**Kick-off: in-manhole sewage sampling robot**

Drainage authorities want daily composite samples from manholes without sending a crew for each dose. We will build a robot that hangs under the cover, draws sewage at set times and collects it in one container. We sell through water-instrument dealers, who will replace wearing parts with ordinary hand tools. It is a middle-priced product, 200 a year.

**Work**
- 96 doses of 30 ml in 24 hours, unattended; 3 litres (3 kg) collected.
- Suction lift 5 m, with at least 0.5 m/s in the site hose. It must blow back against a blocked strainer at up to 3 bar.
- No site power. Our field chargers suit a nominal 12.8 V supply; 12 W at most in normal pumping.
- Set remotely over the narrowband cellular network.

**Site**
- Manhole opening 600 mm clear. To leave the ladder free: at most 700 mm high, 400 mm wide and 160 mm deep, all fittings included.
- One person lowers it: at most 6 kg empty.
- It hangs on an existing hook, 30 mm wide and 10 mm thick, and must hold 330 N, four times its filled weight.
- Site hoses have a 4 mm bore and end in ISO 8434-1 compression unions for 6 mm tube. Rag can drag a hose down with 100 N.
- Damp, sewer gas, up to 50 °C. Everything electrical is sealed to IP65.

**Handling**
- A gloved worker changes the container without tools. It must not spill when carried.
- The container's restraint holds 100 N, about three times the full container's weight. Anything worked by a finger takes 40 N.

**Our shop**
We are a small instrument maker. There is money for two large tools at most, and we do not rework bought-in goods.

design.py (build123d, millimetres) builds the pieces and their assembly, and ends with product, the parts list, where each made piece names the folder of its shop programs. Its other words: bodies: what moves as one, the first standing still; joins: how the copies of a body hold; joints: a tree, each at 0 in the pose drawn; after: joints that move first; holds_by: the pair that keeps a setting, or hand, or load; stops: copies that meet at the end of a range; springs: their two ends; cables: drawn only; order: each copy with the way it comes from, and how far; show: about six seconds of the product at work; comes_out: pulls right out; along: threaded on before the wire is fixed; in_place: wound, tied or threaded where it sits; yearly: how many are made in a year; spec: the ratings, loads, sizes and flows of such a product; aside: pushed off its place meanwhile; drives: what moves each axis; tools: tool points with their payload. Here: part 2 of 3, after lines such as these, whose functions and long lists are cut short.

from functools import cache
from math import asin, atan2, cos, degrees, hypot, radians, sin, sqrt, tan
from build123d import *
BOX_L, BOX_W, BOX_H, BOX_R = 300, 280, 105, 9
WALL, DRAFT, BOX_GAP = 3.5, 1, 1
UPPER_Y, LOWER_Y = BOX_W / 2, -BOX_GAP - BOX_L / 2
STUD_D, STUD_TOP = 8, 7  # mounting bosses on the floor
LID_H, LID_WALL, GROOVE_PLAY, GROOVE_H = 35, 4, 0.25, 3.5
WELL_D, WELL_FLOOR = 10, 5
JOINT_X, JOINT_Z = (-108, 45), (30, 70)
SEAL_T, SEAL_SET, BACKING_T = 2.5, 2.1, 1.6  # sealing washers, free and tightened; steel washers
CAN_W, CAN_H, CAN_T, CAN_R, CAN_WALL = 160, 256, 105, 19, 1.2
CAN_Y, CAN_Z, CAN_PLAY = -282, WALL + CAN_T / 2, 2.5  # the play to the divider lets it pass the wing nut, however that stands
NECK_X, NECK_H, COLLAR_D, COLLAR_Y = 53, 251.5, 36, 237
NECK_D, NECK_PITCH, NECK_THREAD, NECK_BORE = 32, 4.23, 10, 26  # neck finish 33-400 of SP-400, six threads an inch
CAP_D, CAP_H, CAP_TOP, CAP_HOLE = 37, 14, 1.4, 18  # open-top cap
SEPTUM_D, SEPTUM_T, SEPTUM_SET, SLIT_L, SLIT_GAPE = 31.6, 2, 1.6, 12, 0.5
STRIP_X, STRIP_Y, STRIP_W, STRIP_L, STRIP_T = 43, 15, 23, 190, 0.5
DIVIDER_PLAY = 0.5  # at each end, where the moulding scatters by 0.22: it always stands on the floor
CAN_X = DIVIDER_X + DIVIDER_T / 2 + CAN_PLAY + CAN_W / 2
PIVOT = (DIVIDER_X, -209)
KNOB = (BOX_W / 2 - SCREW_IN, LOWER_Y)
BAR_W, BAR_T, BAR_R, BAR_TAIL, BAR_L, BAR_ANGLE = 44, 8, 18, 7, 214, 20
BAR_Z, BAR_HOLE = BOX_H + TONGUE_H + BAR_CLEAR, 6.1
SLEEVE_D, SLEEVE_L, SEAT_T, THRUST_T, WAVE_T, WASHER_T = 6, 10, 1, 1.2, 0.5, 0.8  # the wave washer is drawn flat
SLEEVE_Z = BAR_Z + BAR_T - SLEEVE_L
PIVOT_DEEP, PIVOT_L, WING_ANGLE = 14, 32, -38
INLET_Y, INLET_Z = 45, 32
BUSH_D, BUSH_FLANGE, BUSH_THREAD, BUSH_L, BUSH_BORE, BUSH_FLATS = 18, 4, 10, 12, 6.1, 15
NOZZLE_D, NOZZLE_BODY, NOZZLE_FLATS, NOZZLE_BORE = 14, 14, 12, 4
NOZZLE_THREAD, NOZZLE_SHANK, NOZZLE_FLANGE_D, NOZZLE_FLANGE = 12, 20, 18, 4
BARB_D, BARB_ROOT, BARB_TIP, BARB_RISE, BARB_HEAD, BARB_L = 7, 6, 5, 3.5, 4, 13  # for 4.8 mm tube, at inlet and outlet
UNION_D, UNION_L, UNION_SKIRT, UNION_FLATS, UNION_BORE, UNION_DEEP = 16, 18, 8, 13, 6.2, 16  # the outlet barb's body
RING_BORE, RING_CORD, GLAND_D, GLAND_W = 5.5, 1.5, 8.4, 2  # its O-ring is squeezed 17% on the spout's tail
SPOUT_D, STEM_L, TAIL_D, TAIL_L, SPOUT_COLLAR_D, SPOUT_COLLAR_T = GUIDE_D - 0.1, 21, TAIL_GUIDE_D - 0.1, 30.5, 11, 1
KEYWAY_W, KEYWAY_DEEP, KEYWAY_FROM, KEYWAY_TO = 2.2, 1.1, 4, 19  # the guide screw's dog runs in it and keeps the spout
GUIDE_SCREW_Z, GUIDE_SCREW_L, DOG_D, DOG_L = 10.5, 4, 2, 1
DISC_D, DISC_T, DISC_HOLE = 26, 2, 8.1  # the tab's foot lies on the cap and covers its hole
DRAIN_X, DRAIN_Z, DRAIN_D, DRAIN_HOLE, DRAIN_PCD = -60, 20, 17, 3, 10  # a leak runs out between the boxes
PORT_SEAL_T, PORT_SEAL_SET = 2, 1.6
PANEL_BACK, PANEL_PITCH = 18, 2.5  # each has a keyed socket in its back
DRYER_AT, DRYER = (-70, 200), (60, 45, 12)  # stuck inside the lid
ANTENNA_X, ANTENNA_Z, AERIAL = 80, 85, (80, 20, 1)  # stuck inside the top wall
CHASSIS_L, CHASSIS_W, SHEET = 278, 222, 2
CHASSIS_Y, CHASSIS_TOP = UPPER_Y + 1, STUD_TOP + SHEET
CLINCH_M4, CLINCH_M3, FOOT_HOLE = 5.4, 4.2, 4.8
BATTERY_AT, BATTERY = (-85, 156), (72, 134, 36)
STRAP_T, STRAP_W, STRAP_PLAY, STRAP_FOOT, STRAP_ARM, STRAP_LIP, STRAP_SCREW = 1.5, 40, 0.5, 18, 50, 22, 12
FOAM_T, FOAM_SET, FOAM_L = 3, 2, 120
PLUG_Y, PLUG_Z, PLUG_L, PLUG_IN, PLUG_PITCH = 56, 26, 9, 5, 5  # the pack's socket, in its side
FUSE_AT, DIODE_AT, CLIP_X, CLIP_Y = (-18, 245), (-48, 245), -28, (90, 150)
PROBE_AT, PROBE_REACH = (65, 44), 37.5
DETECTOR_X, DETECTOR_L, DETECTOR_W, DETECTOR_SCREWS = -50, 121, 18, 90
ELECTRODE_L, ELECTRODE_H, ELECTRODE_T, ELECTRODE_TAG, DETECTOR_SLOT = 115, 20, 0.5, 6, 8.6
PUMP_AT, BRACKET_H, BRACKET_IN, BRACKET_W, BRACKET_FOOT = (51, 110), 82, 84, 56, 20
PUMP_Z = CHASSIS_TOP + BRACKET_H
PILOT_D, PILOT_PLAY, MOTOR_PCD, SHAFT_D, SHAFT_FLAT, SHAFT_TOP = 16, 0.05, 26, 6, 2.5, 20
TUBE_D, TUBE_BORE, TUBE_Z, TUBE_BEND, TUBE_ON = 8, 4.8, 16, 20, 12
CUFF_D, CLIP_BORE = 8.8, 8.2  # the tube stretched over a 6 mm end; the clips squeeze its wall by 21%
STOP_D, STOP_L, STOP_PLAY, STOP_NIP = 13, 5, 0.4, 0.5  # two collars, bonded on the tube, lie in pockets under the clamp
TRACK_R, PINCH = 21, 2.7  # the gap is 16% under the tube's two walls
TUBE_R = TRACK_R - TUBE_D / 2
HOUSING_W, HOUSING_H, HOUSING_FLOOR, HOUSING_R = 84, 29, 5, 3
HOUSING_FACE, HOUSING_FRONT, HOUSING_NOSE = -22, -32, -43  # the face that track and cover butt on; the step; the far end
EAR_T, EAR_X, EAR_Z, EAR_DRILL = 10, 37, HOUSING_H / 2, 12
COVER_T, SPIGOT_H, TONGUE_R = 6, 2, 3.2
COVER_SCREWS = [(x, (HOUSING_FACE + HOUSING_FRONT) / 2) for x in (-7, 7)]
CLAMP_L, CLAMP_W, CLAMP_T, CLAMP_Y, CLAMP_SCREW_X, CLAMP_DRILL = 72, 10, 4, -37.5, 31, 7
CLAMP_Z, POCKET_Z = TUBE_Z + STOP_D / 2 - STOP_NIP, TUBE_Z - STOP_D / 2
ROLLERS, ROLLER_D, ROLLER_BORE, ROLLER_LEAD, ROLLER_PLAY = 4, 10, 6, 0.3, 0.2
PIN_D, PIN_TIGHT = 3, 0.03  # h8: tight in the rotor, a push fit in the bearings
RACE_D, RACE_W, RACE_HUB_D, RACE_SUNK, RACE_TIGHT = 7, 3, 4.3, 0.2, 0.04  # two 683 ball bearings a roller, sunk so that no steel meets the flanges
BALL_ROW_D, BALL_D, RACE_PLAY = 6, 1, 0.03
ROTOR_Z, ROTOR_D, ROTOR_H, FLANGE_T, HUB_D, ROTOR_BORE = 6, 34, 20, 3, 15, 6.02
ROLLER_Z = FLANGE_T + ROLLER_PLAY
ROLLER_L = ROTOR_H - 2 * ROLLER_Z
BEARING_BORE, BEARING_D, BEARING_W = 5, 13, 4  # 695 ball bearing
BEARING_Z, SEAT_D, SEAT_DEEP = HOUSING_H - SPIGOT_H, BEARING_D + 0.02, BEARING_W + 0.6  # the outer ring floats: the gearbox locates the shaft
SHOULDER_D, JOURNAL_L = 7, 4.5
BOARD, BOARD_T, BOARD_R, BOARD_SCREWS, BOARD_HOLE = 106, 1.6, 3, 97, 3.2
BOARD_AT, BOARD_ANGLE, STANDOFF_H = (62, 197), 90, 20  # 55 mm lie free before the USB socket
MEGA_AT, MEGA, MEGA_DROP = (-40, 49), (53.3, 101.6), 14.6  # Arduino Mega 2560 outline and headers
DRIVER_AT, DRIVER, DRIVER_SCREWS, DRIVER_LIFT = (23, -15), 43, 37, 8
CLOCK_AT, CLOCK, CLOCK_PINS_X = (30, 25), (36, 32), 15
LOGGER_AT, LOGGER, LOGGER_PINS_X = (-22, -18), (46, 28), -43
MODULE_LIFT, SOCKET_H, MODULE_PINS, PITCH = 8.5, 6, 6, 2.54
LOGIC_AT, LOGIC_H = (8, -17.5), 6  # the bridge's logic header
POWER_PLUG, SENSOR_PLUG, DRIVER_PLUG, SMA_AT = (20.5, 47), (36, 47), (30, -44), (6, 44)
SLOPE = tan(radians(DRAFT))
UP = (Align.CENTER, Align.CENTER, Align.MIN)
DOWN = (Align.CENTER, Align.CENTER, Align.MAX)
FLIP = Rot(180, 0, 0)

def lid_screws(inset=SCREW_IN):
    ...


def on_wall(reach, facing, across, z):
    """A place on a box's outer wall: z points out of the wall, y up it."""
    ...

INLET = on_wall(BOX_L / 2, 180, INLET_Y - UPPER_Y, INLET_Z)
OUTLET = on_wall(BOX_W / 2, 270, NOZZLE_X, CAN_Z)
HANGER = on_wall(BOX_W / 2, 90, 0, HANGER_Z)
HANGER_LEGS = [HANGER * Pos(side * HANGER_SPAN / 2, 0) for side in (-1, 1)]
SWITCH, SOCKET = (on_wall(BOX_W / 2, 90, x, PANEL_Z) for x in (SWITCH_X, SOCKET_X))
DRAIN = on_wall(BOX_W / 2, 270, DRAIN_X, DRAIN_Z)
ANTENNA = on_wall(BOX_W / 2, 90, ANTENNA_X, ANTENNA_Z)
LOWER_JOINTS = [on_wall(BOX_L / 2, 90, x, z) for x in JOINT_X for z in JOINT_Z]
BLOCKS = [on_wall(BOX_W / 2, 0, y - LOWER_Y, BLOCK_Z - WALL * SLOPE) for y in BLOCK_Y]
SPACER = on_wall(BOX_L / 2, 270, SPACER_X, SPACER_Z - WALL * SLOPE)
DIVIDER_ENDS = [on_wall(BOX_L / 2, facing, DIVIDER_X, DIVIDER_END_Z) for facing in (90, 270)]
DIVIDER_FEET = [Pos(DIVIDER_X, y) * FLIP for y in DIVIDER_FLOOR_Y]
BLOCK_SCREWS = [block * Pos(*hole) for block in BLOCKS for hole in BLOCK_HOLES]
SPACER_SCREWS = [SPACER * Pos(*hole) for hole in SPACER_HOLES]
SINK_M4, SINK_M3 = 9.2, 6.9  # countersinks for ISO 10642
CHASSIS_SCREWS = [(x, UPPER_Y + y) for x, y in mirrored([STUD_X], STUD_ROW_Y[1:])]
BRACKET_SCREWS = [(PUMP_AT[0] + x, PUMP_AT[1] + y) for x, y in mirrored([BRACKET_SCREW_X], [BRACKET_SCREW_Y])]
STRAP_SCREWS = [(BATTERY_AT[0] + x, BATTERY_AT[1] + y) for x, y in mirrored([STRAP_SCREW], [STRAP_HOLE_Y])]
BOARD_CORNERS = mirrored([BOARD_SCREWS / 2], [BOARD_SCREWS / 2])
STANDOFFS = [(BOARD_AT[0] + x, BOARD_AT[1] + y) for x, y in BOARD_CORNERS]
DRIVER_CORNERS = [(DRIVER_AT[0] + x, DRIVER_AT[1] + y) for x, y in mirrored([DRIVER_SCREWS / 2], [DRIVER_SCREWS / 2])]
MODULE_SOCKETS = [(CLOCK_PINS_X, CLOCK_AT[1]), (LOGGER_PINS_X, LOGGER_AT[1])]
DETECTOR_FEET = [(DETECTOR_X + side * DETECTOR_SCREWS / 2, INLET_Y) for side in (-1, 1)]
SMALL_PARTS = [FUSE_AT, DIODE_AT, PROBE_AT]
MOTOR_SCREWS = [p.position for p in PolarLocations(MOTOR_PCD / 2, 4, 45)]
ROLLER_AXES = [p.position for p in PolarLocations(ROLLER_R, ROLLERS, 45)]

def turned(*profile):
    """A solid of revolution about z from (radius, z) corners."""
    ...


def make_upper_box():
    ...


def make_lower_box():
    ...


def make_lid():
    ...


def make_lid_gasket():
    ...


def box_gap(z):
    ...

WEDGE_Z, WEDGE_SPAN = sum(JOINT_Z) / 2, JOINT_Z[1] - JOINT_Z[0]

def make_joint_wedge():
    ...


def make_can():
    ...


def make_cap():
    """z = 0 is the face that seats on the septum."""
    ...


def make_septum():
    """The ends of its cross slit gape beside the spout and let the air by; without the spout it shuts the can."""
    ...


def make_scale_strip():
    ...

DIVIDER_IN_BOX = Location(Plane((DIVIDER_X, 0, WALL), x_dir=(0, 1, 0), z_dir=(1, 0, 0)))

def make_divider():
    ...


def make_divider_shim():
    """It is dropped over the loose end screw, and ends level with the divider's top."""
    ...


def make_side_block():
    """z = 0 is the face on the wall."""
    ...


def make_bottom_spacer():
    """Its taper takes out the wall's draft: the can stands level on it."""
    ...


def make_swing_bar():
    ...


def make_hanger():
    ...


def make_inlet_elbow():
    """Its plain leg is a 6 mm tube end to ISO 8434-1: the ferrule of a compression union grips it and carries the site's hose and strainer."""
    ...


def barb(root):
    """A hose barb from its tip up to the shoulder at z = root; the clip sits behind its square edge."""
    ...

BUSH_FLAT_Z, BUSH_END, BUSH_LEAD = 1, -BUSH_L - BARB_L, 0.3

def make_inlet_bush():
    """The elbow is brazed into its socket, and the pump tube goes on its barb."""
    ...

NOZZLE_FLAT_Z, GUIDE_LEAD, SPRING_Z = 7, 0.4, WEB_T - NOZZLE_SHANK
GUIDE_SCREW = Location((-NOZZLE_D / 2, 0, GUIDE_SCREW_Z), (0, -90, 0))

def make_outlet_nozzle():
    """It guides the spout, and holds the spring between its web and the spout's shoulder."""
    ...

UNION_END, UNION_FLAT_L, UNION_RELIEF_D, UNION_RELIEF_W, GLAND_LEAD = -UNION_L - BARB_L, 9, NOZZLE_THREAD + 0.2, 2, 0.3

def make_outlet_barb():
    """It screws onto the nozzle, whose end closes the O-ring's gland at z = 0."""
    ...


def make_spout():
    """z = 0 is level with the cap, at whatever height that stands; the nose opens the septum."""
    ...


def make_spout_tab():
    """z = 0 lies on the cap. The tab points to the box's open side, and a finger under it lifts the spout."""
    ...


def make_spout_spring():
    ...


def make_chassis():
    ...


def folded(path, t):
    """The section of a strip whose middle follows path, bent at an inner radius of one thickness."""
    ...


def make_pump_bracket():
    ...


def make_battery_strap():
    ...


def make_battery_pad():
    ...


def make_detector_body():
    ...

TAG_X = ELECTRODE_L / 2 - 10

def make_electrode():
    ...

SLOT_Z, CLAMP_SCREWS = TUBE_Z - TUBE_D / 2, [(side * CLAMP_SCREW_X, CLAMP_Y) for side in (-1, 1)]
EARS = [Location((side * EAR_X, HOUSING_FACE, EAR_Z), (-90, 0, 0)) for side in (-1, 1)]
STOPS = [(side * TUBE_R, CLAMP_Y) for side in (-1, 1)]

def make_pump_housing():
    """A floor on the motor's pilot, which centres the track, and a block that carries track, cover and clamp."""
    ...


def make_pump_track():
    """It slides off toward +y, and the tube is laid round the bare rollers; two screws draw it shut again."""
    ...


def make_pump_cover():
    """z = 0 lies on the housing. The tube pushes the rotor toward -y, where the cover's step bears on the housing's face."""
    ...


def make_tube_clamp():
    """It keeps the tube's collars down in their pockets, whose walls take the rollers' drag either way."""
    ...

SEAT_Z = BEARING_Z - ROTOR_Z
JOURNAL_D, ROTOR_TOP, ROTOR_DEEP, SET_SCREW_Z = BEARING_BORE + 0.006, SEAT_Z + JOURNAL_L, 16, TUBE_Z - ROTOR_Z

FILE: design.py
def make_rotor():
    with BuildPart() as rotor:
        Cylinder(ROTOR_D / 2, ROTOR_H, align=UP)
        with Locations((0, 0, ROTOR_H)):
            Cylinder(SHOULDER_D / 2, SEAT_Z - ROTOR_H, align=UP)
            Cylinder(JOURNAL_D / 2, ROTOR_TOP - ROTOR_H, align=UP)
        chamfer(rotor.edges().group_by(Axis.Z)[-1], 0.4)
        with BuildSketch(Plane.XY.offset(FLANGE_T)):
            Circle(ROTOR_D / 2)
            Circle(HUB_D / 2, mode=Mode.SUBTRACT)
        extrude(amount=ROTOR_H - 2 * FLANGE_T, mode=Mode.SUBTRACT)
        r = ROTOR_BORE / 2
        add(turned((0, 0), (r + 0.3, 0), (r, 0.3), (r, ROTOR_DEEP - 1), (2.9, ROTOR_DEEP - 1), (2.9, ROTOR_DEEP), (0, ROTOR_DEEP + 1.7)), mode=Mode.SUBTRACT)
        with Locations(*[p + (0, 0, ROTOR_H) for p in ROLLER_AXES]):
            CounterSinkHole((PIN_D - PIN_TIGHT) / 2, PIN_D / 2 + 0.3, ROTOR_H, 90)
        with Locations(Location((0, 0, SET_SCREW_Z), (-90, 0, 0))):
            Cylinder(1.5, HUB_D, align=UP, mode=Mode.SUBTRACT)  # M3
    return rotor.part


RACE_SEAT, RACE_DEEP, ROLLER_ENDS = RACE_D - RACE_TIGHT, RACE_W + RACE_SUNK, [FLIP, Pos(0, 0, ROLLER_L)]


def make_roller():
    with BuildPart() as roller:
        Cylinder(ROLLER_D / 2, ROLLER_L, align=UP)
        chamfer(roller.edges().filter_by(GeomType.CIRCLE), 0.3)
        Hole(ROLLER_BORE / 2)
        with Locations(*ROLLER_ENDS):
            CounterSinkHole(RACE_SEAT / 2, RACE_SEAT / 2 + ROLLER_LEAD, RACE_DEEP, 90)
    return roller.part


def make_control_board():
    with BuildPart() as board:
        with BuildSketch():
            RectangleRounded(BOARD, BOARD, BOARD_R)
            with Locations(*BOARD_CORNERS, *DRIVER_CORNERS):
                Circle(BOARD_HOLE / 2, mode=Mode.SUBTRACT)
        extrude(amount=BOARD_T)
    return board.part


# ---------------------------------------------------------------- places in the product

UPPER, LOWER = Pos(0, UPPER_Y), Pos(0, LOWER_Y)
PUMP = Pos(*PUMP_AT, PUMP_Z)
CAN = Pos(CAN_X, CAN_Y, CAN_Z)
INLET_PORT = UPPER * INLET * Pos(0, 0, PORT_SEAL_SET)
OUTLET_PORT = UPPER * OUTLET * Pos(0, 0, PORT_SEAL_SET)
CAP = CAN * Location((NECK_X, NECK_H + SEPTUM_SET, 0), (-90, 0, 0))
UNION = OUTLET_PORT * Pos(0, 0, -NOZZLE_SHANK)
SPOUT_Z = (OUTLET_PORT.position.Y - CAP.position.Y - CAP_TOP - DISC_D / 2 * SLOPE) / cos(radians(DRAFT))
SPOUT, SPRING_L = OUTLET_PORT * Pos(0, 0, SPOUT_Z), SPOUT_Z - STEM_L - SPRING_Z
SPOUT_LIFT = SPOUT_Z - DISC_T - NOZZLE_BODY  # 10.5: its tip clears the cap by 4.5, and it follows a can that floats up its 7.5
SPOUT_DROP = GUIDE_SCREW_Z - DOG_D / 2 - (SPOUT_Z - KEYWAY_TO)  # 2: it reaches a short can, and without a can it hangs on the guide screw
ROLLER_PLACES = [PUMP * Pos(p.X, p.Y, ROTOR_Z + ROLLER_Z) for p in ROLLER_AXES]
FITTED_BOARD = Location((*BOARD_AT, STUD_TOP + STANDOFF_H), BOARD_ANGLE)
INLET_CUFF = INLET_PORT * Pos(0, 0, TUBE_ON + BUSH_END)
OUTLET_CUFF = UNION * Pos(0, 0, TUBE_ON + UNION_END)


def spot(place, x=0, y=0, z=0):
    """A point of a place, in the product."""
    return tuple((place * Pos(x, y, z)).position)


# ---------------------------------------------------------------- bought parts

def s_bend(start, heading, end, arriving):
    """Where two tangent arcs meet that lead from start to end."""
    span, both = end - start, heading + arriving
    leg = span.dot(span) / (span.dot(both) + sqrt(span.dot(both) ** 2 + (4 - both.dot(both)) * span.dot(span)))
    return (start + end + (heading - arriving) * leg) / 2


def make_pump_tube():
    """One length from the inlet, through the detector and round the track, to the outlet. Its two legs cross, which keeps the bends wide."""
    x, y, z = *PUMP_AT, PUMP_Z + TUBE_Z
    drop = y + HOUSING_NOSE - TUBE_BEND - 2
    level = spot(INLET_CUFF, z=-TUBE_ON - 6)
    r, stop, half = TUBE_D / 2 - 0.5, STOP_D / 2, STOP_L / 2
    over_barb = [(radius - 0.1, h) for radius, h in barb(BARB_L - TUBE_ON)]
    with BuildPart() as tube:
        with BuildLine() as path:
            first = Line(spot(INLET_CUFF), spot(INLET_CUFF, z=-TUBE_ON))
            rise = FilletPolyline((level[0] + 4, INLET_Y, level[2]), (x + TUBE_R, INLET_Y, level[2]), (x + TUBE_R, drop, z), (x + TUBE_R, y, z), radius=TUBE_BEND)
            Spline(first @ 1, rise @ 0, tangents=(first % 1, (1, 0, 0)))
            ThreePointArc((x + TUBE_R, y, z), (x, y + TUBE_R, z), (x - TUBE_R, y, z))
            leg = Line((x - TUBE_R, y, z), (x - TUBE_R, y + HOUSING_NOSE, z))
            last = Line(spot(OUTLET_CUFF, z=-TUBE_ON), spot(OUTLET_CUFF))
            turn = TangentArc(leg @ 1, s_bend(leg @ 1, leg % 1, last @ 0, last % 0), tangent=leg % 1)
            TangentArc(turn @ 1, last @ 0, tangent=turn % 1)
        with BuildSketch(Plane(INLET_CUFF)):
            Circle(TUBE_D / 2)
            Circle(TUBE_BORE / 2, mode=Mode.SUBTRACT)
        sweep(path=path.wire())
        with Locations(INLET_CUFF, OUTLET_CUFF):
            crest, swollen = BARB_HEAD - TUBE_ON, (CUFF_D + BARB_D - BARB_ROOT) / 2 - 0.1
            add(turned((r, 0), (CUFF_D / 2, 0), (CUFF_D / 2, crest + 1.2), (swollen, crest), (swollen, crest - 0.8), (r + 0.3, 0.2 - TUBE_ON), (r, 0.2 - TUBE_ON)))
            add(turned((0, 0.2 - TUBE_ON), (TUBE_BORE / 2 + 0.05, 0.2 - TUBE_ON), *over_barb[1:], (0, over_barb[-1][1])), mode=Mode.SUBTRACT)
        with Locations(*[PUMP * Location((*at, TUBE_Z), (90, 0, 0)) for at in STOPS]):
            add(turned((r, -half), (stop - 0.5, -half), (stop, 0.5 - half), (stop, half - 0.5), (stop - 0.5, half), (r, half)))
    return tube.part


def ring(bore, outside, high):
    return turned((bore / 2, 0), (outside / 2, 0), (outside / 2, high), (bore / 2, high))


def screw(d, length, head, socket):
    """head: its outline as (radius, z) from the shank to the top face; socket: across flats."""
    top = head[-1][1]
    with BuildPart() as part:
        add(turned((0, -length), (0.39 * d, -length), (d / 2, 0.11 * d - length), *head, (0, top)))
        with BuildSketch(Plane.XY.offset(top)):
            RegularPolygon(socket / 2, 6, major_radius=False)
        extrude(amount=-0.4 * d, mode=Mode.SUBTRACT)
    return part.part


def cap_screw(d, length):
    r, key = {3: (2.75, 2.5), 4: (3.5, 3), 6: (5, 5)}[d]
    return screw(d, length, [(d / 2, 0), (r, 0), (r, 0.9 * d), (r - 0.1 * d, d)], key)


def button_screw(d, length):
    r, key = {3: (2.85, 2), 4: (3.8, 2.5)}[d]
    return screw(d, length, [(d / 2, 0), (r, 0), (r, 0.08 * d), (0.9 * r, 0.22 * d), (0.45 * r, 0.55 * d)], key)


def sunk_screw(d, length):
    return screw(d, length, [(d / 2, -0.62 * d), (1.12 * d, 0)], {3: 2, 4: 2.5}[d])


def make_roller_bearing_inner_ring():
    """With its row of balls as a plain band."""
    with BuildPart() as race:
        Cylinder(RACE_HUB_D / 2, RACE_W)
        Cylinder(BALL_ROW_D / 2, BALL_D)
        Hole(PIN_D / 2)
    return race.part


def make_roller_bearing_outer_ring():
    """With its two shields."""
    with BuildPart() as race:
        Cylinder(RACE_D / 2, RACE_W)
        Cylinder(BALL_ROW_D / 2 + RACE_PLAY, BALL_D + 2 * RACE_PLAY, mode=Mode.SUBTRACT)
        Hole(RACE_HUB_D / 2 + RACE_PLAY)
    return race.part


def make_guide_screw():
    with BuildPart() as part:
        add(screw(3, GUIDE_SCREW_L - DOG_L, [(1.5, 0)], 1.5))
        with Locations((0, 0, DOG_L - GUIDE_SCREW_L)):
            Cylinder(DOG_D / 2, DOG_L, align=DOWN)
    return part.part


def nut(d, flats, high, collar=0):
    with BuildPart() as part:
        with BuildSketch():
            RegularPolygon(flats / 2, 6, major_radius=False)
        extrude(amount=high)
        if collar:
            with Locations((0, 0, high)):
                Cone(0.47 * flats, 0.4 * flats, collar, align=UP)
        Hole(d / 2)
    return part.part


def clinch_nut(d, shank, body, high):
    return turned((d / 2, -0.9), (shank / 2, -0.9), (shank / 2, 0), (body / 2, 0), (body / 2, high), (d / 2, high))


def rod(d, length):
    """Chamfered at both ends; a negative length hangs below z = 0."""
    low, high = sorted((0, length))
    return turned((0, low), (d / 2 - 0.4, low), (d / 2, low + 0.4), (d / 2, high - 0.4), (d / 2 - 0.4, high), (0, high))


def make_wing_nut():
    with BuildPart() as part:
        Cone(4, 3.2, 5.2, align=UP)
        with BuildSketch(Plane.XZ):
            for side in (-1, 1):
                Polygon(*[(side * x, z) for x, z in ((2.5, 1.9), (3.7, 1.9), (7.8, 5.2), (10, 9.2), (6.8, 10.4), (2.5, 5.2))][::side], align=None)
        extrude(amount=0.8, both=True)
        Hole(2)
    return part.part


KNOB_STUD = 20


def make_knob():
    with BuildPart() as knob:
        with BuildSketch(Plane.XY.offset(6)) as star:
            Circle(9.5)
            with PolarLocations(8.8, 6, 15):
                Circle(3.2)
            fillet([v for v in star.vertices() if abs(hypot(v.X, v.Y) - 9.5) < 0.01 and abs(v.Y) > 0.01], 1.2)
        extrude(amount=8)
        fillet(knob.edges().group_by(Axis.Z)[-1], 1)
        add(turned((0, 0), (5.4, 0), (6, 0.6), (6, 6), (0, 6)))
        Cylinder(2, KNOB_STUD, align=DOWN)
        with Locations((0, 0, 14)):
            Hole(4, 1)
    return knob.part


MOTOR_SOCKET = Location(Plane((0, -19, -69), x_dir=(1, 0, 0), z_dir=(0, -1, 0)))
# Plugs: the nose that enters the socket, the grip outside it, and the wires' number, pitch and hole
BATTERY_PLUG = (8.8, 3.8, PLUG_IN), (10.2, 5.2, PLUG_L), 2, PLUG_PITCH, 2.1
PANEL_PLUG = (6, 3.6, PLUG_IN), (7.4, 5.6, PLUG_L), 2, PANEL_PITCH, 2.1
MOTOR_PLUG = (13, 4, 4), (14, 5, 5), 3, 3.6, 3.1
LOGIC_PLUG = (7.6, 2.6, 4), (10, 5.6, 6), 1, 1, 1.6


def make_plug(nose, grip, wires, pitch, hole):
    """z = 0 on the socket's face; the chamfered side is its key."""
    with BuildPart() as plug:
        Box(*grip, align=UP)
        chamfer(plug.edges().filter_by(Axis.Z).group_by(Axis.X)[-1], 1)
        Box(nose[0] + 0.04, nose[1] + 0.04, nose[2], align=DOWN)
        with GridLocations(pitch, 0, wires, 1):
            Hole(hole / 2)
    return plug.part


def make_gearmotor():
    """z = 0 is its mounting face; gearbox, motor and encoder cap hang below."""
    with BuildPart() as motor:
        add(turned((0, -74), (13, -74), (13, -64), (14, -64), (14, -26), (16, -26), (16, 0), (PILOT_D / 2, 0), (PILOT_D / 2, 3.5), (PILOT_D / 2 - 0.5, 4), (0, 4)))
        with Locations(MOTOR_SOCKET):
            Box(15, 6, 8, align=DOWN)  # six-pin socket, 2.0 mm pitch, toward the bracket's open side
            Box(*MOTOR_PLUG[0], align=DOWN, mode=Mode.SUBTRACT)
        with Locations(*MOTOR_SCREWS):
            Hole(1.5, 7)
        with Locations((0, 0, 4)):
            Hole(4.03, 14)
    return motor.part


def make_gearmotor_shaft():
    with BuildPart() as shaft:
        collar, top = ROTOR_Z + SHEET, SHAFT_TOP + SHEET
        add(turned((0, -10), (4, -10), (4, collar), (SHAFT_D / 2, collar), (SHAFT_D / 2, top - 0.4), (SHAFT_D / 2 - 0.4, top), (0, top)))
        with Locations((0, SHAFT_FLAT, collar + 2)):
            Box(SHAFT_D, 1, top, align=(Align.CENTER, Align.MIN, Align.MIN), mode=Mode.SUBTRACT)
    return shaft.part


BATTERY_SOCKET = Location(Plane((BATTERY[0] / 2, PLUG_Y, PLUG_Z), x_dir=(0, 1, 0), z_dir=(1, 0, 0)))


def make_battery():
    with BuildPart() as pack:
        Box(*BATTERY, align=UP)
        fillet(pack.edges(), 4)
        with Locations(BATTERY_SOCKET):
            Box(*BATTERY_PLUG[0], align=DOWN, mode=Mode.SUBTRACT)
    return pack.part


def make_fuse_holder():
    with BuildPart() as holder:
        Box(14, 44, 3, align=UP)
        with Locations((0, -6, 0)):
            Box(12, 28, 15, align=UP)
        with Locations((0, 16)):
            Hole(1.7)
    return holder.part


def make_charge_diode():
    """An isolated TO-220 about its screw hole, face up, its two legs toward -y: pin 1, the cathode, on the -x side, and the anode on the +x side."""
    with BuildPart() as diode:
        with Locations((0, -4.5)):
            Box(10, 15.5, 3, align=UP)
        with Locations((0, -8)):
            Box(10, 8.5, 4.5, align=UP)
        with Locations((-PITCH, -14.5, 2.5), (PITCH, -14.5, 2.5)):
            Box(0.8, 7, 0.5)
        Hole(1.6)
    return diode.part


def make_leak_probe():
    """A potted head about its screw hole; liquid joins the tips of its two sleeved prongs."""
    with BuildPart() as probe:
        with Locations((0, -8)):
            Box(14, 26, 3, align=UP)
        with Locations((0, -13)):
            Box(14, 16, 9, align=UP)
        with Locations(*[Location((side * 4, -PROBE_REACH, 5), (-90, 0, 0)) for side in (-1, 1)]):
            Cylinder(1, PROBE_REACH - 20, align=UP)
        Hole(1.7)
    return probe.part


def make_drain_valve():
    """z = 0 on the outer wall: the umbrella's lip lies on it round four ports, and the bulb holds the stem."""
    r, lip = DRAIN_HOLE / 2 + 0.05, DRAIN_D / 2
    return turned((0, -WALL - 3), (1, -WALL - 3), (r + 0.7, -WALL - 0.6), (r + 0.7, -WALL), (r, -WALL), (r, 0.6), (lip - 1.2, 0.2), (lip - 1.2, -0.15),
                  (lip, -0.15), (lip, 0.6), (r, 1.6), (0, 1.6))


def make_desiccant():
    with BuildPart() as pack:
        Box(*DRYER, align=DOWN)
        fillet(pack.edges(), 3)
    return pack.part


PANEL_SOCKET = Pos(0, 0, -PANEL_BACK) * FLIP


def panel_part(head):
    """A sealed part on an M12 x 1 thread; head is its outline outside the wall."""
    with BuildPart() as part:
        add(turned((0, -PANEL_BACK), (4.5, -PANEL_BACK), (4.5, -11), (6, -11), (6, 0), *head, (0, head[-1][1])))
        with Locations(PANEL_SOCKET):
            Box(*PANEL_PLUG[0], align=DOWN, mode=Mode.SUBTRACT)
    return part.part


def make_antenna():
    with BuildPart() as antenna:
        Box(*AERIAL, align=UP)
        Box(8, 5, 3.5, align=UP)  # potted joint of its lead
    return antenna.part


def make_cable_clip():
    """An adhesive clip; the leads run along y under its arm."""
    with BuildPart() as clip:
        Box(16, 16, 1.5, align=UP)
        Box(9, 6, 7, align=UP)
        with Locations((0, 0, 1.5)):
            Box(6, 6, 4, align=UP, mode=Mode.SUBTRACT)
        with Locations((3.75, 0, 1.5)):
            Box(1.5, 6, 1, align=UP, mode=Mode.SUBTRACT)
    return clip.part


def make_hose_clip():
    """Two fingers squeeze its ears to open it."""
    with BuildPart() as clip:
        add(ring(CLIP_BORE, CLIP_BORE + 1.2, 5))
        with PolarLocations(CLIP_BORE / 2 + 0.3, 2, 65, 50, endpoint=True):
            Box(4.5, 0.6, 5, align=(Align.MIN, Align.CENTER, Align.MIN))
    return clip.part


def mega_headers():
    """Rows of the Mega's headers on the board: first pin (x, y), number of pins, step (x, y)."""
    x, y = MEGA_AT
    near, far, down = x + PITCH, x + 20 * PITCH, (0, -PITCH)
    return [((near, y - 11 * PITCH), 8, down), ((near, y - 20 * PITCH), 8, down), ((near, y - 29 * PITCH), 8, down),
            ((far, y - 7.4 * PITCH), 10, down), ((far, y - 18 * PITCH), 8, down), ((far, y - 27 * PITCH), 8, down),
            ((far, y - 37 * PITCH), 18, (-PITCH, 0)), ((far, y - 38 * PITCH), 18, (-PITCH, 0))]


def make_controller():
    """Plugs in under the board; z = 0 is the board's underside."""
    x, y = MEGA_AT
    with BuildPart() as mega:
        with Locations((x, y, -MEGA_DROP)):
            Box(*MEGA, BOARD_T, align=(Align.MIN, Align.MAX, Align.MIN))
        for (px, py), pins, (dx, dy) in mega_headers():
            with Locations((px + dx * (pins - 1) / 2, py + dy * (pins - 1) / 2)):
                Box(PITCH + abs(dx) * (pins - 1), PITCH + abs(dy) * (pins - 1), MEGA_DROP, align=DOWN)
        with Locations((x, y, BOARD_T - MEGA_DROP)):
            for at, size in (((38.1, -1.8), (12, 16, 10.9)), ((7.6, -5.2), (9, 14, 10.9)), ((27, -55), (14, 14, 1.2))):
                with Locations(at):
                    Box(*size, align=UP)  # USB socket, power socket, processor
    return mega.part


def make_driver_plate():
    """The L298N module's board with its capacitors and regulator."""
    with BuildPart() as plate:
        with BuildSketch():
            RectangleRounded(DRIVER, DRIVER, 2)
            with GridLocations(DRIVER_SCREWS, DRIVER_SCREWS, 2, 2):
                Circle(BOARD_HOLE / 2, mode=Mode.SUBTRACT)
        extrude(amount=BOARD_T)
        with Locations((0, 0, BOARD_T)):
            with Locations((-8, -4), (6, -10)):
                Cylinder(3.2, 8, align=UP)
            with Locations((3, 0)):
                Box(9, 6, 2.3, align=UP)
            with Locations((*LOGIC_AT, 0)):
                Box(*LOGIC_PLUG[1][:2], LOGIC_H, align=UP)
            with Locations((*LOGIC_AT, LOGIC_H)):
                Box(*LOGIC_PLUG[0], align=DOWN, mode=Mode.SUBTRACT)
            with GridLocations(34, 3.2, 2, 4):
                with Locations((0, 7)):
                    Box(4.5, 2.4, 2, align=UP)
    return plate.part


def make_driver_sink():
    with BuildPart() as sink:
        Box(23, 4, 24, align=UP)
        with GridLocations(5.4, 0, 5, 1):
            Box(1.4, 10, 24, align=(Align.CENTER, Align.MIN, Align.MIN))
        with Locations((0, -2, 0)):
            Box(20, 4.5, 18, align=(Align.CENTER, Align.MAX, Align.MIN))
    return sink.part


def terminal_block(ways):
    with BuildPart() as block:
        Box(5 * ways, 7.5, 10, align=UP)
        with Locations((0, 0, 10)):
            with GridLocations(5, 0, ways, 1):
                Hole(1.8, 1.5)
        with Locations(Location((0, -3.75, 4), (90, 0, 0))):
            with GridLocations(5, 0, ways, 1):
                Hole(1.4, 3)
    return block.part

def make_module_socket():
    with BuildPart() as strip:
        Box(PITCH, MODULE_PINS * PITCH, SOCKET_H, align=UP)
        with Locations((0, 0, SOCKET_H)):
            with GridLocations(0, PITCH, 1, MODULE_PINS):
                Hole(0.3, SOCKET_H - 1)
    return strip.part


def plug_in(size, pins_x, feet):
    """A module's board on its pin header, with nylon feet through its mounting holes; z = 0 is the control board's top."""
    top = MODULE_LIFT + BOARD_T
    with BuildPart() as module:
        with BuildSketch(Plane.XY.offset(MODULE_LIFT)):
            RectangleRounded(*size, 1.5)
        extrude(amount=BOARD_T)
        with Locations((pins_x, 0, SOCKET_H)):
            Box(PITCH, MODULE_PINS * PITCH, MODULE_LIFT - SOCKET_H, align=UP)
            with GridLocations(0, PITCH, 1, MODULE_PINS):
                add(turned((0, -4.5), (0.32, -4.5), (0.32, top - SOCKET_H), (0.9, top - SOCKET_H), (0.32, top - SOCKET_H + 1.2), (0, top - SOCKET_H + 1.2)))
        with Locations(*feet):
            add(turned((0, 0), (2, 0), (2, top + 0.4), (1.2, top + 1.2), (0, top + 1.2)))
    return module.part


CELL_AT, CELL_D, CELL_H, CONTACT_T, CONTACT_SET = (1.5, 5), 20, 3.2, 0.3, 0.15
CELL_Z = CONTACT_T + 0.3


def make_clock_module():
    with BuildPart() as module:
        add(plug_in(CLOCK, CLOCK_PINS_X - CLOCK_AT[0], [(15, 12)]))
        with Locations((*CELL_AT, MODULE_LIFT + BOARD_T)):
            add(ring(CELL_D + 0.4, CELL_D + 2.4, 3))
        with Locations((-4, -11, MODULE_LIFT + BOARD_T), (9, -11, MODULE_LIFT + BOARD_T)):
            Box(10, 7, 2, align=UP)
    return module.part


def make_minus_contact():
    """A leaf on the holder's floor, arched into the cell."""
    crest = CELL_Z + CONTACT_SET - CONTACT_T / 2
    with BuildPart() as leaf:
        with BuildSketch(Plane.XZ):
            add(folded([(-8, CONTACT_T / 2), (-4, CONTACT_T / 2), (-1, crest), (2, crest)], CONTACT_T))
        extrude(amount=2.5, both=True)
    return leaf.part


def make_plus_contact():
    """A clip outside the holder that hooks over the cell."""
    back, top = CELL_D / 2 + 1.2 + CONTACT_T / 2, CELL_Z + CELL_H - CONTACT_SET + CONTACT_T / 2
    with BuildPart() as clip:
        with BuildSketch(Plane.XZ):
            add(folded([(back + 2.5, CONTACT_T / 2), (back, CONTACT_T / 2), (back, top), (back - 4, top)], CONTACT_T))
        extrude(amount=2, both=True)
    return clip.part


def make_logger_module():
    with BuildPart() as module:
        add(plug_in(LOGGER, LOGGER_PINS_X - LOGGER_AT[0], [(19, -11), (-20.5, -11.5), (-20.5, 11.5)]))
        with Locations((14, 0, MODULE_LIFT)):
            Box(15, 15, 2, align=DOWN)  # card holder
    return module.part


if __name__ == "__main__":
    insert_m4, insert_m3 = turned((2, 0), (2, -6), (2.5, -6), (2.5, 0)), turned((1.5, 0), (1.5, -4), (2, -4), (2, 0))
    wedge, block, electrode, roller, board = make_joint_wedge(), make_side_block(), make_electrode(), make_roller(), make_control_board()
    lid_screw, long_sunk, short_sunk, motor_screw = cap_screw(4, 12), sunk_screw(4, 16), sunk_screw(4, 12), sunk_screw(3, 12)
    joint_bolt, cover_screw, clamp_screw, track_screw, foot_screw = cap_screw(6, 25), cap_screw(3, 12), cap_screw(3, 10), cap_screw(4, 20), button_screw(4, 6)
    m3x6, m3x8 = button_screw(3, 6), button_screw(3, 8)
    lock_nut, thin_nut, panel_nut = nut(6, 10, 5.2, 1.8), nut(6, 10, 3), nut(12, 18, 6)
    sealing_washer, wide_washer, clinch_m3 = ring(5.9, 15, SEAL_T), ring(6.4, 18, BACKING_T), clinch_nut(3, CLINCH_M3, 6.3, 1.5)
    clinch_m4, standoff, spacer, pin = clinch_nut(4, CLINCH_M4, 7.9, 2), ring(3, CLINCH_M3, STANDOFF_H), nut(3, 5, DRIVER_LIFT), rod(PIN_D, ROTOR_H)
    controller, driver, sink, clock, logger = make_controller(), make_driver_plate(), make_driver_sink(), make_clock_module(), make_logger_module()
    two_way, three_way, cell, hose_clip = terminal_block(2), terminal_block(3), rod(CELL_D, CELL_H), make_hose_clip()
    cable_clip, panel_plug, logic_plug, module_socket = make_cable_clip(), make_plug(*PANEL_PLUG), make_plug(*LOGIC_PLUG), make_module_socket()
    shim, inner_race, outer_race = make_divider_shim(), make_roller_bearing_inner_ring(), make_roller_bearing_outer_ring()
    spacer_screw, minus_contact, plus_contact = button_screw(3, 5), make_minus_contact(), make_plus_contact()

    inside = Pos(0, 0, -WALL) * FLIP
    joints = [(x, z, box_gap(z) / 2 + WALL) for x in JOINT_X for z in JOINT_Z]
    heads = [Location((x, -BOX_GAP / 2 + half, z), (-90, 0, 0)) for x, z, half in joints]
    tails = [Location((x, -BOX_GAP / 2 - half, z), (90, 0, 0)) for x, z, half in joints]
    sunk, squeezed = Pos(0, 0, 1.12 * 4 - SINK_M4 / 2), Pos(0, 0, SEAL_SET - SEAL_T)
    port_seal = Pos(0, 0, (PORT_SEAL_SET - PORT_SEAL_T) / 2)
    on_driver = Pos(*DRIVER_AT, 2 * BOARD_T + DRIVER_LIFT)
    in_holder = Pos(*CLOCK_AT) * Pos(*CELL_AT, 2 * BOARD_T + MODULE_LIFT)
    pivot, sleeve = Pos(*PIVOT, BAR_Z), Pos(*PIVOT, SLEEVE_Z)

    assembly = Compound(children=[
        UPPER * make_upper_box(),  # Upper box-1
        LOWER * make_lower_box(),  # Lower box-1
        UPPER * Pos(0, 0, BOX_H) * make_lid(),  # Lid-1
        UPPER * Pos(0, 0, BOX_H + GROOVE_H) * make_lid_gasket(),  # Lid gasket-1
        *[UPPER * Pos(x, y, BOX_H) * insert_m4 for x, y in lid_screws()],  # Lid insert
        *[LOWER * Pos(y, x, BOX_H) * insert_m4 for x, y in lid_screws()],  # Lid insert
        *[UPPER * Pos(x, y, BOX_H + WELL_FLOOR) * lid_screw for x, y in lid_screws()],  # Lid screw
        *[LOWER * on_wall(BOX_L / 2, 90, x, WEDGE_Z) * wedge for x in JOINT_X],  # Joint wedge
        *[place * Pos(0, 0, SEAL_SET) * joint_bolt for place in heads],  # Joint bolt
        *[place * squeezed * sealing_washer for place in heads],  # Sealing washer
        *[LOWER * place * inside * wide_washer for place in LOWER_JOINTS],  # Backing washer
        *[place * Pos(0, 0, BACKING_T + 5 * SLOPE) * lock_nut for place in tails],  # Lock nut

        LOWER * DIVIDER_IN_BOX * make_divider(),  # Divider-1
        *[LOWER * place * Pos(0, 0, -WALL) * block for place in BLOCKS],  # Side block
        LOWER * SPACER * Pos(0, 0, -WALL) * make_bottom_spacer(),  # Bottom spacer-1
        *[LOWER * place * sunk * long_sunk for place in DIVIDER_FEET + DIVIDER_ENDS],  # Divider screw
        *[LOWER * place * Pos(0, 0, -WALL - DIVIDER_PLAY) * shim for place in DIVIDER_ENDS],  # Divider shim
        *[LOWER * place * sunk * short_sunk for place in BLOCK_SCREWS + SPACER_SCREWS],  # Block screw
        sleeve * Pos(0, 0, PIVOT_L - PIVOT_DEEP - SEAT_T) * rod(4, -PIVOT_L),  # Pivot stud-1
        sleeve * Pos(0, 0, -SEAT_T) * ring(4.3, 12, SEAT_T),  # Seat washer-1
        sleeve * ring(4.2, SLEEVE_D, SLEEVE_L),  # Pivot sleeve-1
        sleeve * ring(6.4, 12, WAVE_T),  # Wave washer-1
        pivot * Pos(0, 0, -THRUST_T) * ring(6.2, 12, THRUST_T),  # Pivot washer-1
        pivot * Pos(0, 0, BAR_T) * ring(4.3, 9, WASHER_T),  # Top washer-1
        pivot * Rot(0, 0, BAR_ANGLE) * make_swing_bar(),  # Swing bar-1
        pivot * Location((0, 0, BAR_T + WASHER_T), WING_ANGLE) * make_wing_nut(),  # Wing nut-1
        Pos(*KNOB, BOX_H) * ring(4.2, 10, BAR_Z - BOX_H),  # Knob washer-1
        Pos(*KNOB, BAR_Z + BAR_T) * make_knob(),  # Knob-1
        CAN * make_can(),  # Can-1
        CAP * make_cap(),  # Cap-1
        CAP * make_septum(),  # Septum-1
        CAN * Pos(STRIP_X, STRIP_Y, CAN_T / 2) * make_scale_strip(),  # Scale strip-1

        UPPER * HANGER * make_hanger(),  # Hanger-1
        *[UPPER * leg * squeezed * sealing_washer for leg in HANGER_LEGS],  # Sealing washer
        *[UPPER * leg * Pos(0, 0, SEAL_SET) * thin_nut for leg in HANGER_LEGS],  # Hanger nut
        *[UPPER * leg * inside * wide_washer for leg in HANGER_LEGS],  # Backing washer
        *[UPPER * leg * inside * Pos(0, 0, BACKING_T) * lock_nut for leg in HANGER_LEGS],  # Lock nut
        INLET_PORT * make_inlet_elbow(),  # Inlet elbow-1
        INLET_PORT * make_inlet_bush(),  # Inlet bush-1
        UPPER * INLET * port_seal * ring(BUSH_THREAD, BUSH_D, PORT_SEAL_T),  # Inlet seal-1
        UPPER * INLET * inside * nut(BUSH_THREAD, 16, 5),  # Inlet nut-1
        OUTLET_PORT * make_outlet_nozzle(),  # Outlet nozzle-1
        UPPER * OUTLET * port_seal * ring(NOZZLE_THREAD, NOZZLE_FLANGE_D, PORT_SEAL_T),  # Outlet seal-1
        UPPER * OUTLET * inside * panel_nut,  # Outlet nut-1
        UNION * make_outlet_barb(),  # Outlet barb-1
        UNION * Pos(0, 0, -GLAND_W / 2) * Torus((RING_BORE + RING_CORD) / 2, RING_CORD / 2),  # Spout seal-1
        SPOUT * make_spout(),  # Spout-1
        SPOUT * make_spout_tab(),  # Spout tab-1
        OUTLET_PORT * Pos(0, 0, SPRING_Z) * make_spout_spring(),  # Spout spring-1
        OUTLET_PORT * GUIDE_SCREW * make_guide_screw(),  # Guide screw-1
        UPPER * DRAIN * make_drain_valve(),  # Drain valve-1
        Pos(*DRYER_AT, BOX_H + LID_H - WALL) * make_desiccant(),  # Desiccant-1
        UPPER * SWITCH * panel_part([(9, 0), (9, 2), (8, 3), (5, 3), (5, 6)]),  # Main switch-1
        UPPER * SOCKET * panel_part([(7.5, 0), (7.5, 2), (7, 2), (7, 4), (6, 5)]),  # Charge socket-1
        *[UPPER * place * PANEL_SOCKET * panel_plug for place in (SWITCH, SOCKET)],  # Panel plug
        UPPER * ANTENNA * inside * make_antenna(),  # Antenna-1
        *[UPPER * place * inside * panel_nut for place in (SWITCH, SOCKET)],  # Panel nut

        Pos(0, 0, STUD_TOP) * make_chassis(),  # Chassis-1
        *[Pos(x, y, STUD_TOP) * insert_m3 for x, y in CHASSIS_SCREWS],  # Floor insert
        *[Pos(x, y, CHASSIS_TOP) * m3x6 for x, y in CHASSIS_SCREWS],  # Chassis screw
        *[Pos(x, y, STUD_TOP) * FLIP * clinch_m4 for x, y in BRACKET_SCREWS + STRAP_SCREWS],  # Clinch nut
        *[Pos(x, y, STUD_TOP) * FLIP * clinch_m3 for x, y in SMALL_PARTS],  # Fuse clinch nut
        *[Pos(x, y, STUD_TOP) * standoff for x, y in STANDOFFS],  # Standoff
        Pos(*BATTERY_AT, CHASSIS_TOP) * make_battery(),  # Battery-1
        Pos(*BATTERY_AT, CHASSIS_TOP) * BATTERY_SOCKET * make_plug(*BATTERY_PLUG),  # Battery plug-1
        *[Pos(CLIP_X, y, CHASSIS_TOP) * cable_clip for y in CLIP_Y],  # Cable clip
        Pos(*BATTERY_AT, CHASSIS_TOP + BATTERY[2] + FOAM_SET - FOAM_T) * make_battery_pad(),  # Battery pad-1
        Pos(*BATTERY_AT, CHASSIS_TOP) * make_battery_strap(),  # Battery strap-1
        *[Pos(x, y, CHASSIS_TOP + SHEET) * foot_screw for x, y in BRACKET_SCREWS],  # Foot screw
        *[Pos(x, y, CHASSIS_TOP + STRAP_T) * foot_screw for x, y in STRAP_SCREWS],  # Foot screw
        Pos(FUSE_AT[0], FUSE_AT[1] - 16, CHASSIS_TOP) * make_fuse_holder(),  # Fuse holder-1
        Pos(*DIODE_AT, CHASSIS_TOP) * make_charge_diode(),  # Charge diode-1
        Pos(*PROBE_AT, CHASSIS_TOP) * make_leak_probe(),  # Leak probe-1
        *[Pos(x, y, CHASSIS_TOP + 3) * m3x8 for x, y in SMALL_PARTS],  # Mounting screw
        Pos(DETECTOR_X, INLET_Y, CHASSIS_TOP) * make_detector_body(),  # Detector body-1
        *[Pos(x, y, STUD_TOP) * FLIP * m3x8 for x, y in DETECTOR_FEET],  # Mounting screw
        *[Location((DETECTOR_X, INLET_Y + y, INLET_Z), (90, 0, 0)) * electrode for y in (DETECTOR_SLOT / 2, ELECTRODE_T - DETECTOR_SLOT / 2)],  # Electrode

        Pos(*PUMP_AT, CHASSIS_TOP) * make_pump_bracket(),  # Pump bracket-1
        PUMP * Pos(0, 0, -SHEET) * make_gearmotor(),  # Gearmotor-1
        PUMP * Pos(0, 0, -SHEET) * make_gearmotor_shaft(),  # Gearmotor shaft-1
        PUMP * Pos(0, 0, -SHEET) * MOTOR_SOCKET * make_plug(*MOTOR_PLUG),  # Motor plug-1
        PUMP * make_pump_housing(),  # Pump housing-1
        *[PUMP * ear * insert_m4 for ear in EARS],  # Track insert
        *[PUMP * Pos(x, y, CLAMP_Z) * insert_m3 for x, y in CLAMP_SCREWS],  # Clamp insert
        PUMP * make_pump_track(),  # Pump track-1
        *[PUMP * ear * Pos(0, 0, EAR_T) * track_screw for ear in EARS],  # Track screw
        *[PUMP * Pos(p.X, p.Y, HOUSING_FLOOR + 1.12 * 3 - SINK_M3 / 2) * motor_screw for p in MOTOR_SCREWS],  # Motor screw
        PUMP * Pos(0, 0, ROTOR_Z) * make_rotor(),  # Rotor-1
        PUMP * Location((0, SHAFT_FLAT + 5, TUBE_Z), (-90, 0, 0)) * screw(3, 5, [(1.5, 0)], 1.5),  # Set screw-1
        *[PUMP * Pos(p.X, p.Y, ROTOR_Z) * pin for p in ROLLER_AXES],  # Roller pin
        *[place * roller for place in ROLLER_PLACES],  # Roller
        *[place * end * Pos(0, 0, RACE_W / 2 - RACE_DEEP) * inner_race for place in ROLLER_PLACES for end in ROLLER_ENDS],  # Roller bearing inner ring
        *[place * end * Pos(0, 0, RACE_W / 2 - RACE_DEEP) * outer_race for place in ROLLER_PLACES for end in ROLLER_ENDS],  # Roller bearing outer ring
        PUMP * Pos(0, 0, BEARING_Z) * ring(BEARING_BORE, 7.6, BEARING_W),  # Bearing inner ring-1
        PUMP * Pos(0, 0, BEARING_Z) * ring(7.66, BEARING_D, BEARING_W),  # Bearing outer ring-1
        PUMP * Pos(0, 0, HOUSING_H) * make_pump_cover(),  # Pump cover-1
        *[PUMP * Pos(x, y, HOUSING_H + COVER_T) * cover_screw for x, y in COVER_SCREWS],  # Cover screw
        PUMP * Pos(0, CLAMP_Y, CLAMP_Z) * make_tube_clamp(),  # Tube clamp-1
        *[PUMP * Pos(x, y, CLAMP_Z + CLAMP_T) * clamp_screw for x, y in CLAMP_SCREWS],  # Clamp screw
        make_pump_tube(),  # Pump tube-1
        *[cuff * Pos(0, 0, -6.5) * hose_clip for cuff in (INLET_CUFF, OUTLET_CUFF)],  # Hose clip

        FITTED_BOARD * board,  # Control board-1
        *[FITTED_BOARD * Pos(x, y, BOARD_T) * m3x6 for x, y in BOARD_CORNERS],  # Board screw
        FITTED_BOARD * controller,  # Controller-1
        *[FITTED_BOARD * Pos(x, y, BOARD_T) * spacer for x, y in DRIVER_CORNERS],  # Driver spacer
        *[FITTED_BOARD * Pos(x, y) * FLIP * spacer_screw for x, y in DRIVER_CORNERS],  # Spacer screw
        *[FITTED_BOARD * Pos(x, y, 2 * BOARD_T + DRIVER_LIFT) * spacer_screw for x, y in DRIVER_CORNERS],  # Spacer screw
        FITTED_BOARD * on_driver * Pos(0, 0, -BOARD_T) * driver,  # Motor driver-1
        FITTED_BOARD * on_driver * Pos(0, 11) * sink,  # Driver heat sink-1
        *[FITTED_BOARD * on_driver * Location((side * 17.5, -8), side * 90) * two_way for side in (-1, 1)],  # Motor terminal
        FITTED_BOARD * on_driver * Pos(-6, -17.5) * three_way,  # Supply terminal-1
        FITTED_BOARD * on_driver * Pos(*LOGIC_AT, LOGIC_H) * logic_plug,  # Logic plug-1
        *[FITTED_BOARD * Pos(x, y, BOARD_T) * module_socket for x, y in MODULE_SOCKETS],  # Module socket
        FITTED_BOARD * Pos(*CLOCK_AT, BOARD_T) * clock,  # Clock module-1
        FITTED_BOARD * in_holder * minus_contact,  # Minus contact-1
        FITTED_BOARD * in_holder * plus_contact,  # Plus contact-1
        FITTED_BOARD * in_holder * Pos(0, 0, CELL_Z) * cell,  # Clock cell-1
        FITTED_BOARD * Pos(*LOGGER_AT, BOARD_T) * logger,  # Logger module-1
    ])


# ---------------------------------------------------------------- product

def copies(name, first, last=None):
    return [f"{name}-{n}" for n in (range(first, last + 1) if last else range(1, first + 1))]


def put(names, way=(0, 0, 1), travel=40):
    return {"put": [names] if isinstance(names, str) else names, "from": list(way), "travel": travel}


def outward(place, side=1):
    return tuple(place.z_axis.direction * side)


def made(folder, material, finish, **more):
    return {"folder": folder, "material": material, "finish": finish, **more}


def bought(name, finish, grams, **more):
    return {"bought": name, "finish": finish, "grams": grams, **more}


def standard(name):
    return {"bought": name, "finish": "stainless steel"}


def thread(male, d, pitch, start, end):
    return {"male": male, "d": d, "pitch": pitch, "from": list(start), "to": list(end)}


def lead(d, finish, *points):
    return {"d": d, "finish": finish, "through": [["frame", list(at), list(way)] for at, way in points]}


def board_steps():
    """The control board with its modules."""
    driver = ["Motor driver-1", "Driver heat sink-1", "Supply terminal-1", *copies("Motor terminal", 2)]
    return {"group": "board", "steps": [
        put("Control board-1"), put(copies("Module socket", 2)),
        put(copies("Driver spacer", 4)), put(copies("Spacer screw", 4), BELOW),
        put(driver), put(copies("Spacer screw", 5, 8)), put("Logic plug-1"),
        put(["Clock module-1", "Minus contact-1", "Plus contact-1"]),
        put("Logger module-1"), put("Clock cell-1"), put("Controller-1", BELOW)]}


def board_joins():
    clock, logger = copies("Module socket", 2)
    # the controller's shield pins, which are what is soldered, are drawn as part of it
    return [*([part, "Control board-1", "solder"] for part in ("Controller-1", clock, logger)),
            # clock and logger pull out of their sockets, which frees the SIM and the card
            ["Clock module-1", clock, "press"], ["Logger module-1", logger, "press"],
            ["Logic plug-1", "Motor driver-1", "press"], ["Clock cell-1", "Plus contact-1", "snap"]]


def joint_bolt_steps(n):
    """A sealing washer is tight on its bolt and stays there."""
    return {"group": f"bolt {n}", "steps": [put(f"Joint bolt-{n}"), put(f"Sealing washer-{n}", SOUTH, 30)]}


def roller_steps(n):
    """A bearing is pressed into each end, by its outer ring."""
    bearing = lambda k: [f"Roller bearing outer ring-{k}", f"Roller bearing inner ring-{k}"]
    return {"group": f"roller {n}", "steps": [put(f"Roller-{n}"), put(bearing(2 * n - 1), BELOW, 10), put(bearing(2 * n), travel=10)]}


def driver_leads(place):
    """From plug J3 to the bridge: two supply wires to its terminal, and a flat three-core lead to its logic plug."""
    (x, y), deck = DRIVER_PLUG, 2 * BOARD_T + DRIVER_LIFT
    north, west = outward(place * Rot(-90, 0, 0)), outward(place * Rot(0, -90, 0))
    mouth_x, mouth_y = DRIVER_AT[0] - 11, DRIVER_AT[1] - 21.25
    logic = place * Pos(*DRIVER_AT, deck) * Pos(*LOGIC_AT, LOGIC_H)
    return [*(lead(1.4, finish, (spot(place, x + 5 - 2.5 * k, y, 8.6), ABOVE), (spot(place, x - 6 + k, y - 4 + 1.5 * k, 20 - 2 * k), west),
                   (spot(place, mouth_x + 5 * k, mouth_y, deck + 4), north)) for k, finish in enumerate(("red plastic", "black plastic"))),
            lead(1, "white plastic", *from_plug(logic, LOGIC_PLUG, 0), (spot(place, x - 1, y + 5, 29), outward(place * Rot(90, 0, 0))),
                 (spot(place, x - 2.5, y, 8.6), BELOW))]


def from_plug(socket, plug, wire):
    """A lead's way from its contact in the socket out of the plug."""
    nose, grip, wires, pitch, _ = plug
    return [(spot(socket, (wire - (wires - 1) / 2) * pitch, 0, z), outward(socket)) for z in (-nose[2], grip[2])]


def to_board(plug, along):
    """A lead's way down into a plug on the fitted board."""
    return [(spot(FITTED_BOARD, plug[0] + along, plug[1], z), BELOW) for z in (16, 7.6)]


def pumping(angle, seconds):
    """The rotor turns to angle, and its rollers roll along the pinched tube."""
    roll = -angle * (TRACK_R - PINCH) / (ROLLER_D / 2)
    return {"move": {"pump": angle, **{f"roller {n}": roll for n in range(1, ROLLERS + 1)}}, "seconds": seconds, "steady": True}


ABOVE, BELOW, AXIS_Z = (0, 0, 1), (0, 0, -1), [0, 0, 1]
EAST, WEST, NORTH, SOUTH = (1, 0, 0), (-1, 0, 0), (0, 1, 0), (0, -1, 0)
BOX_GREY, CREAM = "#ddd6c6 plastic", "#f7dca2 plastic"
DRIVER_UNIT, CLOCK_UNIT = "L298N motor driver module 12 V 2 A", "DS3231 clock module 5 V"
GEARMOTOR = "DC gear motor 32 mm 12 V 10.5 W 14:1 437 rpm with Hall encoder"
ROLLER_BEARING = "shielded stainless ball bearing 683 ZZ, greased"
CLINCHED = copies("Clinch nut", 8) + copies("Standoff", 4) + copies("Fuse clinch nut", len(SMALL_PARTS))
PANEL_THREAD = [thread(True, 12, 1, (0, 0, 0), (0, 0, -11))]
LOOSENED, BAR_OPEN, LIFTED, DROPPED = {"knob": 720}, 180 - BAR_ANGLE, round(SPOUT_LIFT, 2), round(-SPOUT_DROP, 2)
PIVOT_AT, KNOB_AT, PUMP_AXIS = [*PIVOT, BAR_Z], [*KNOB, BAR_Z], [*PUMP_AT, PUMP_Z]
AT_PACK, AT_MOTOR = Pos(*BATTERY_AT, CHASSIS_TOP) * BATTERY_SOCKET, PUMP * Pos(0, 0, -SHEET) * MOTOR_SOCKET
AT_SWITCH, AT_CHARGER = (UPPER * place * PANEL_SOCKET for place in (SWITCH, SOCKET))
FUSE_END = Pos(FUSE_AT[0], FUSE_AT[1] - 22, CHASSIS_TOP + 15)
DIODE_LEGS = Pos(DIODE_AT[0], DIODE_AT[1] - 17, CHASSIS_TOP + 2.75)
CATHODE, ANODE = (DIODE_LEGS * Pos(side * PITCH, 0) for side in (-1, 1))
PROBE_TOP = Pos(PROBE_AT[0], PROBE_AT[1] - 13, CHASSIS_TOP + 9)
TAG_TOP = Pos(DETECTOR_X + TAG_X, INLET_Y, INLET_Z + ELECTRODE_H / 2 + ELECTRODE_TAG)

product = {
    "name": "In-manhole sewage sampling robot",
    "yearly": 200,
    "pieces": {
        "Upper box": made("upper_box", "ABS", BOX_GREY),
        "Lower box": made("lower_box", "ABS", BOX_GREY),
        "Lid": made("lid", "ABS", "#eae0cd plastic"),
        "Joint wedge": made("joint_wedge", "ABS", CREAM),
        "Divider": made("divider", "ABS", CREAM),
        "Divider shim": made("divider_shim", "PET", "white plastic"),
        "Side block": made("side_block", "ABS", CREAM),
        "Bottom spacer": made("bottom_spacer", "ABS", CREAM),
        "Swing bar": made("swing_bar", "ABS", CREAM),
        "Scale strip": made("scale_strip", "PET", "white plastic"),
        "Hanger": made("hanger", "stainless steel 304", "stainless steel"),
        "Inlet elbow": made("inlet_elbow", "stainless steel 316", "stainless steel"),
        "Inlet bush": made("inlet_bush", "stainless steel 316", "stainless steel"),
        "Outlet nozzle": made("outlet_nozzle", "brass C360", "brass", threads=[thread(True, NOZZLE_THREAD, 1, (0, 0, -NOZZLE_SHANK), (0, 0, -2))]),
        "Outlet barb": made("outlet_barb", "brass C360", "brass", threads=[thread(False, NOZZLE_THREAD, 1, (0, 0, UNION_SKIRT), (0, 0, UNION_RELIEF_W))]),
        "Spout": made("spout", "stainless steel 316", "stainless steel"),
        "Spout tab": made("spout_tab", "stainless steel 316", "stainless steel"),
        "Spout spring": made("spout_spring", "stainless steel 304", "stainless steel"),
        "Chassis": made("chassis", "aluminium 5052-H32", "aluminium"),
        "Pump bracket": made("pump_bracket", "aluminium 5052-H32", "aluminium"),
        "Battery strap": made("battery_strap", "aluminium 5052-H32", "aluminium"),

        "Battery pad": made("battery_pad", "foam", "black foam"),
        "Detector body": made("detector_body", "ABS", CREAM),
        "Electrode": made("electrode", "copper", "tin"),
        "Pump housing": made("pump_housing", "acetal (POM)", "white plastic"),
        "Pump track": made("pump_track", "acetal (POM)", "white plastic"),
        "Pump cover": made("pump_cover", "PC", "clear"),
        "Tube clamp": made("tube_clamp", "acetal (POM)", "white plastic"),
        "Rotor": made("rotor", "aluminium 6061-T6", "aluminium"),
        "Roller": made("roller", "acetal (POM)", "black plastic"),
        "Control board": made("control_board", "FR4", "#1f7a3a plastic"),

        "Can": bought("HDPE jerrycan 3 litres, neck 33-400", "#dccfbb plastic", 165, material="HDPE",
                      threads=[thread(True, NECK_D, NECK_PITCH, (NECK_X, NECK_H - NECK_THREAD, 0), (NECK_X, NECK_H, 0))]),
        "Cap": bought("open-top PP screw cap 33-400", "#e6dcc8 plastic", 4, material="PP",
                      threads=[thread(False, NECK_D, NECK_PITCH, (0, 0, CAP_TOP - CAP_H), (0, 0, -SEPTUM_SET))]),
        "Septum": bought("cross-slit silicone septum for 33-400 caps, self-closing", "white rubber", 1.8, material="silicone"),
        "Spout seal": {"bought": f"ORING {RING_BORE}x{RING_CORD}", "material": "rubber EPDM"},  # with silicone grease
        "Guide screw": bought(f"ISO 4028 dog point set screw M3 x {GUIDE_SCREW_L}, stainless", "stainless steel", 0.15, material="stainless steel 316",
                              threads=[thread(True, 3, 0.5, (0, 0, 0), (0, 0, DOG_L - GUIDE_SCREW_L))]),
        "Drain valve": bought("silicone umbrella check valve 17 mm, opens at 1 mbar", "white rubber", 0.3, material="silicone"),
        "Desiccant": bought("self-adhesive silica gel pack 20 g", "white plastic", 22),
        "Gearmotor": bought(GEARMOTOR, "zinc steel", 215, threads=[thread(False, 3, 0.5, p, p - (0, 0, 7)) for p in MOTOR_SCREWS]),
        "Gearmotor shaft": bought(GEARMOTOR, "steel", 10),
        "Bearing inner ring": {"bought": "BEARING 695"},
        "Bearing outer ring": {"bought": "BEARING 695"},
        "Roller bearing inner ring": bought(ROLLER_BEARING, "stainless steel", 0.2),
        "Roller bearing outer ring": bought(ROLLER_BEARING, "stainless steel", 0.3),
        "Pump tube": bought("long-life, low-permeation TPE two-stop pump tube 4.8 x 1.6, with bonded collars", "#e8d9b0 rubber", 19, material="TPE", tube=TUBE_D),
        "Hose clip": bought("reusable stainless spring band clip 8 mm", "stainless steel", 1, material="stainless steel 304"),
        "Battery": bought("LiFePO4 battery pack 12.8 V 6 Ah with protection board and thermistor", "#2a5db0 plastic", 620),
        "Fuse holder": bought("covered fuse holder with 5 x 20 fuse T2 A and leads", "black plastic", 8),
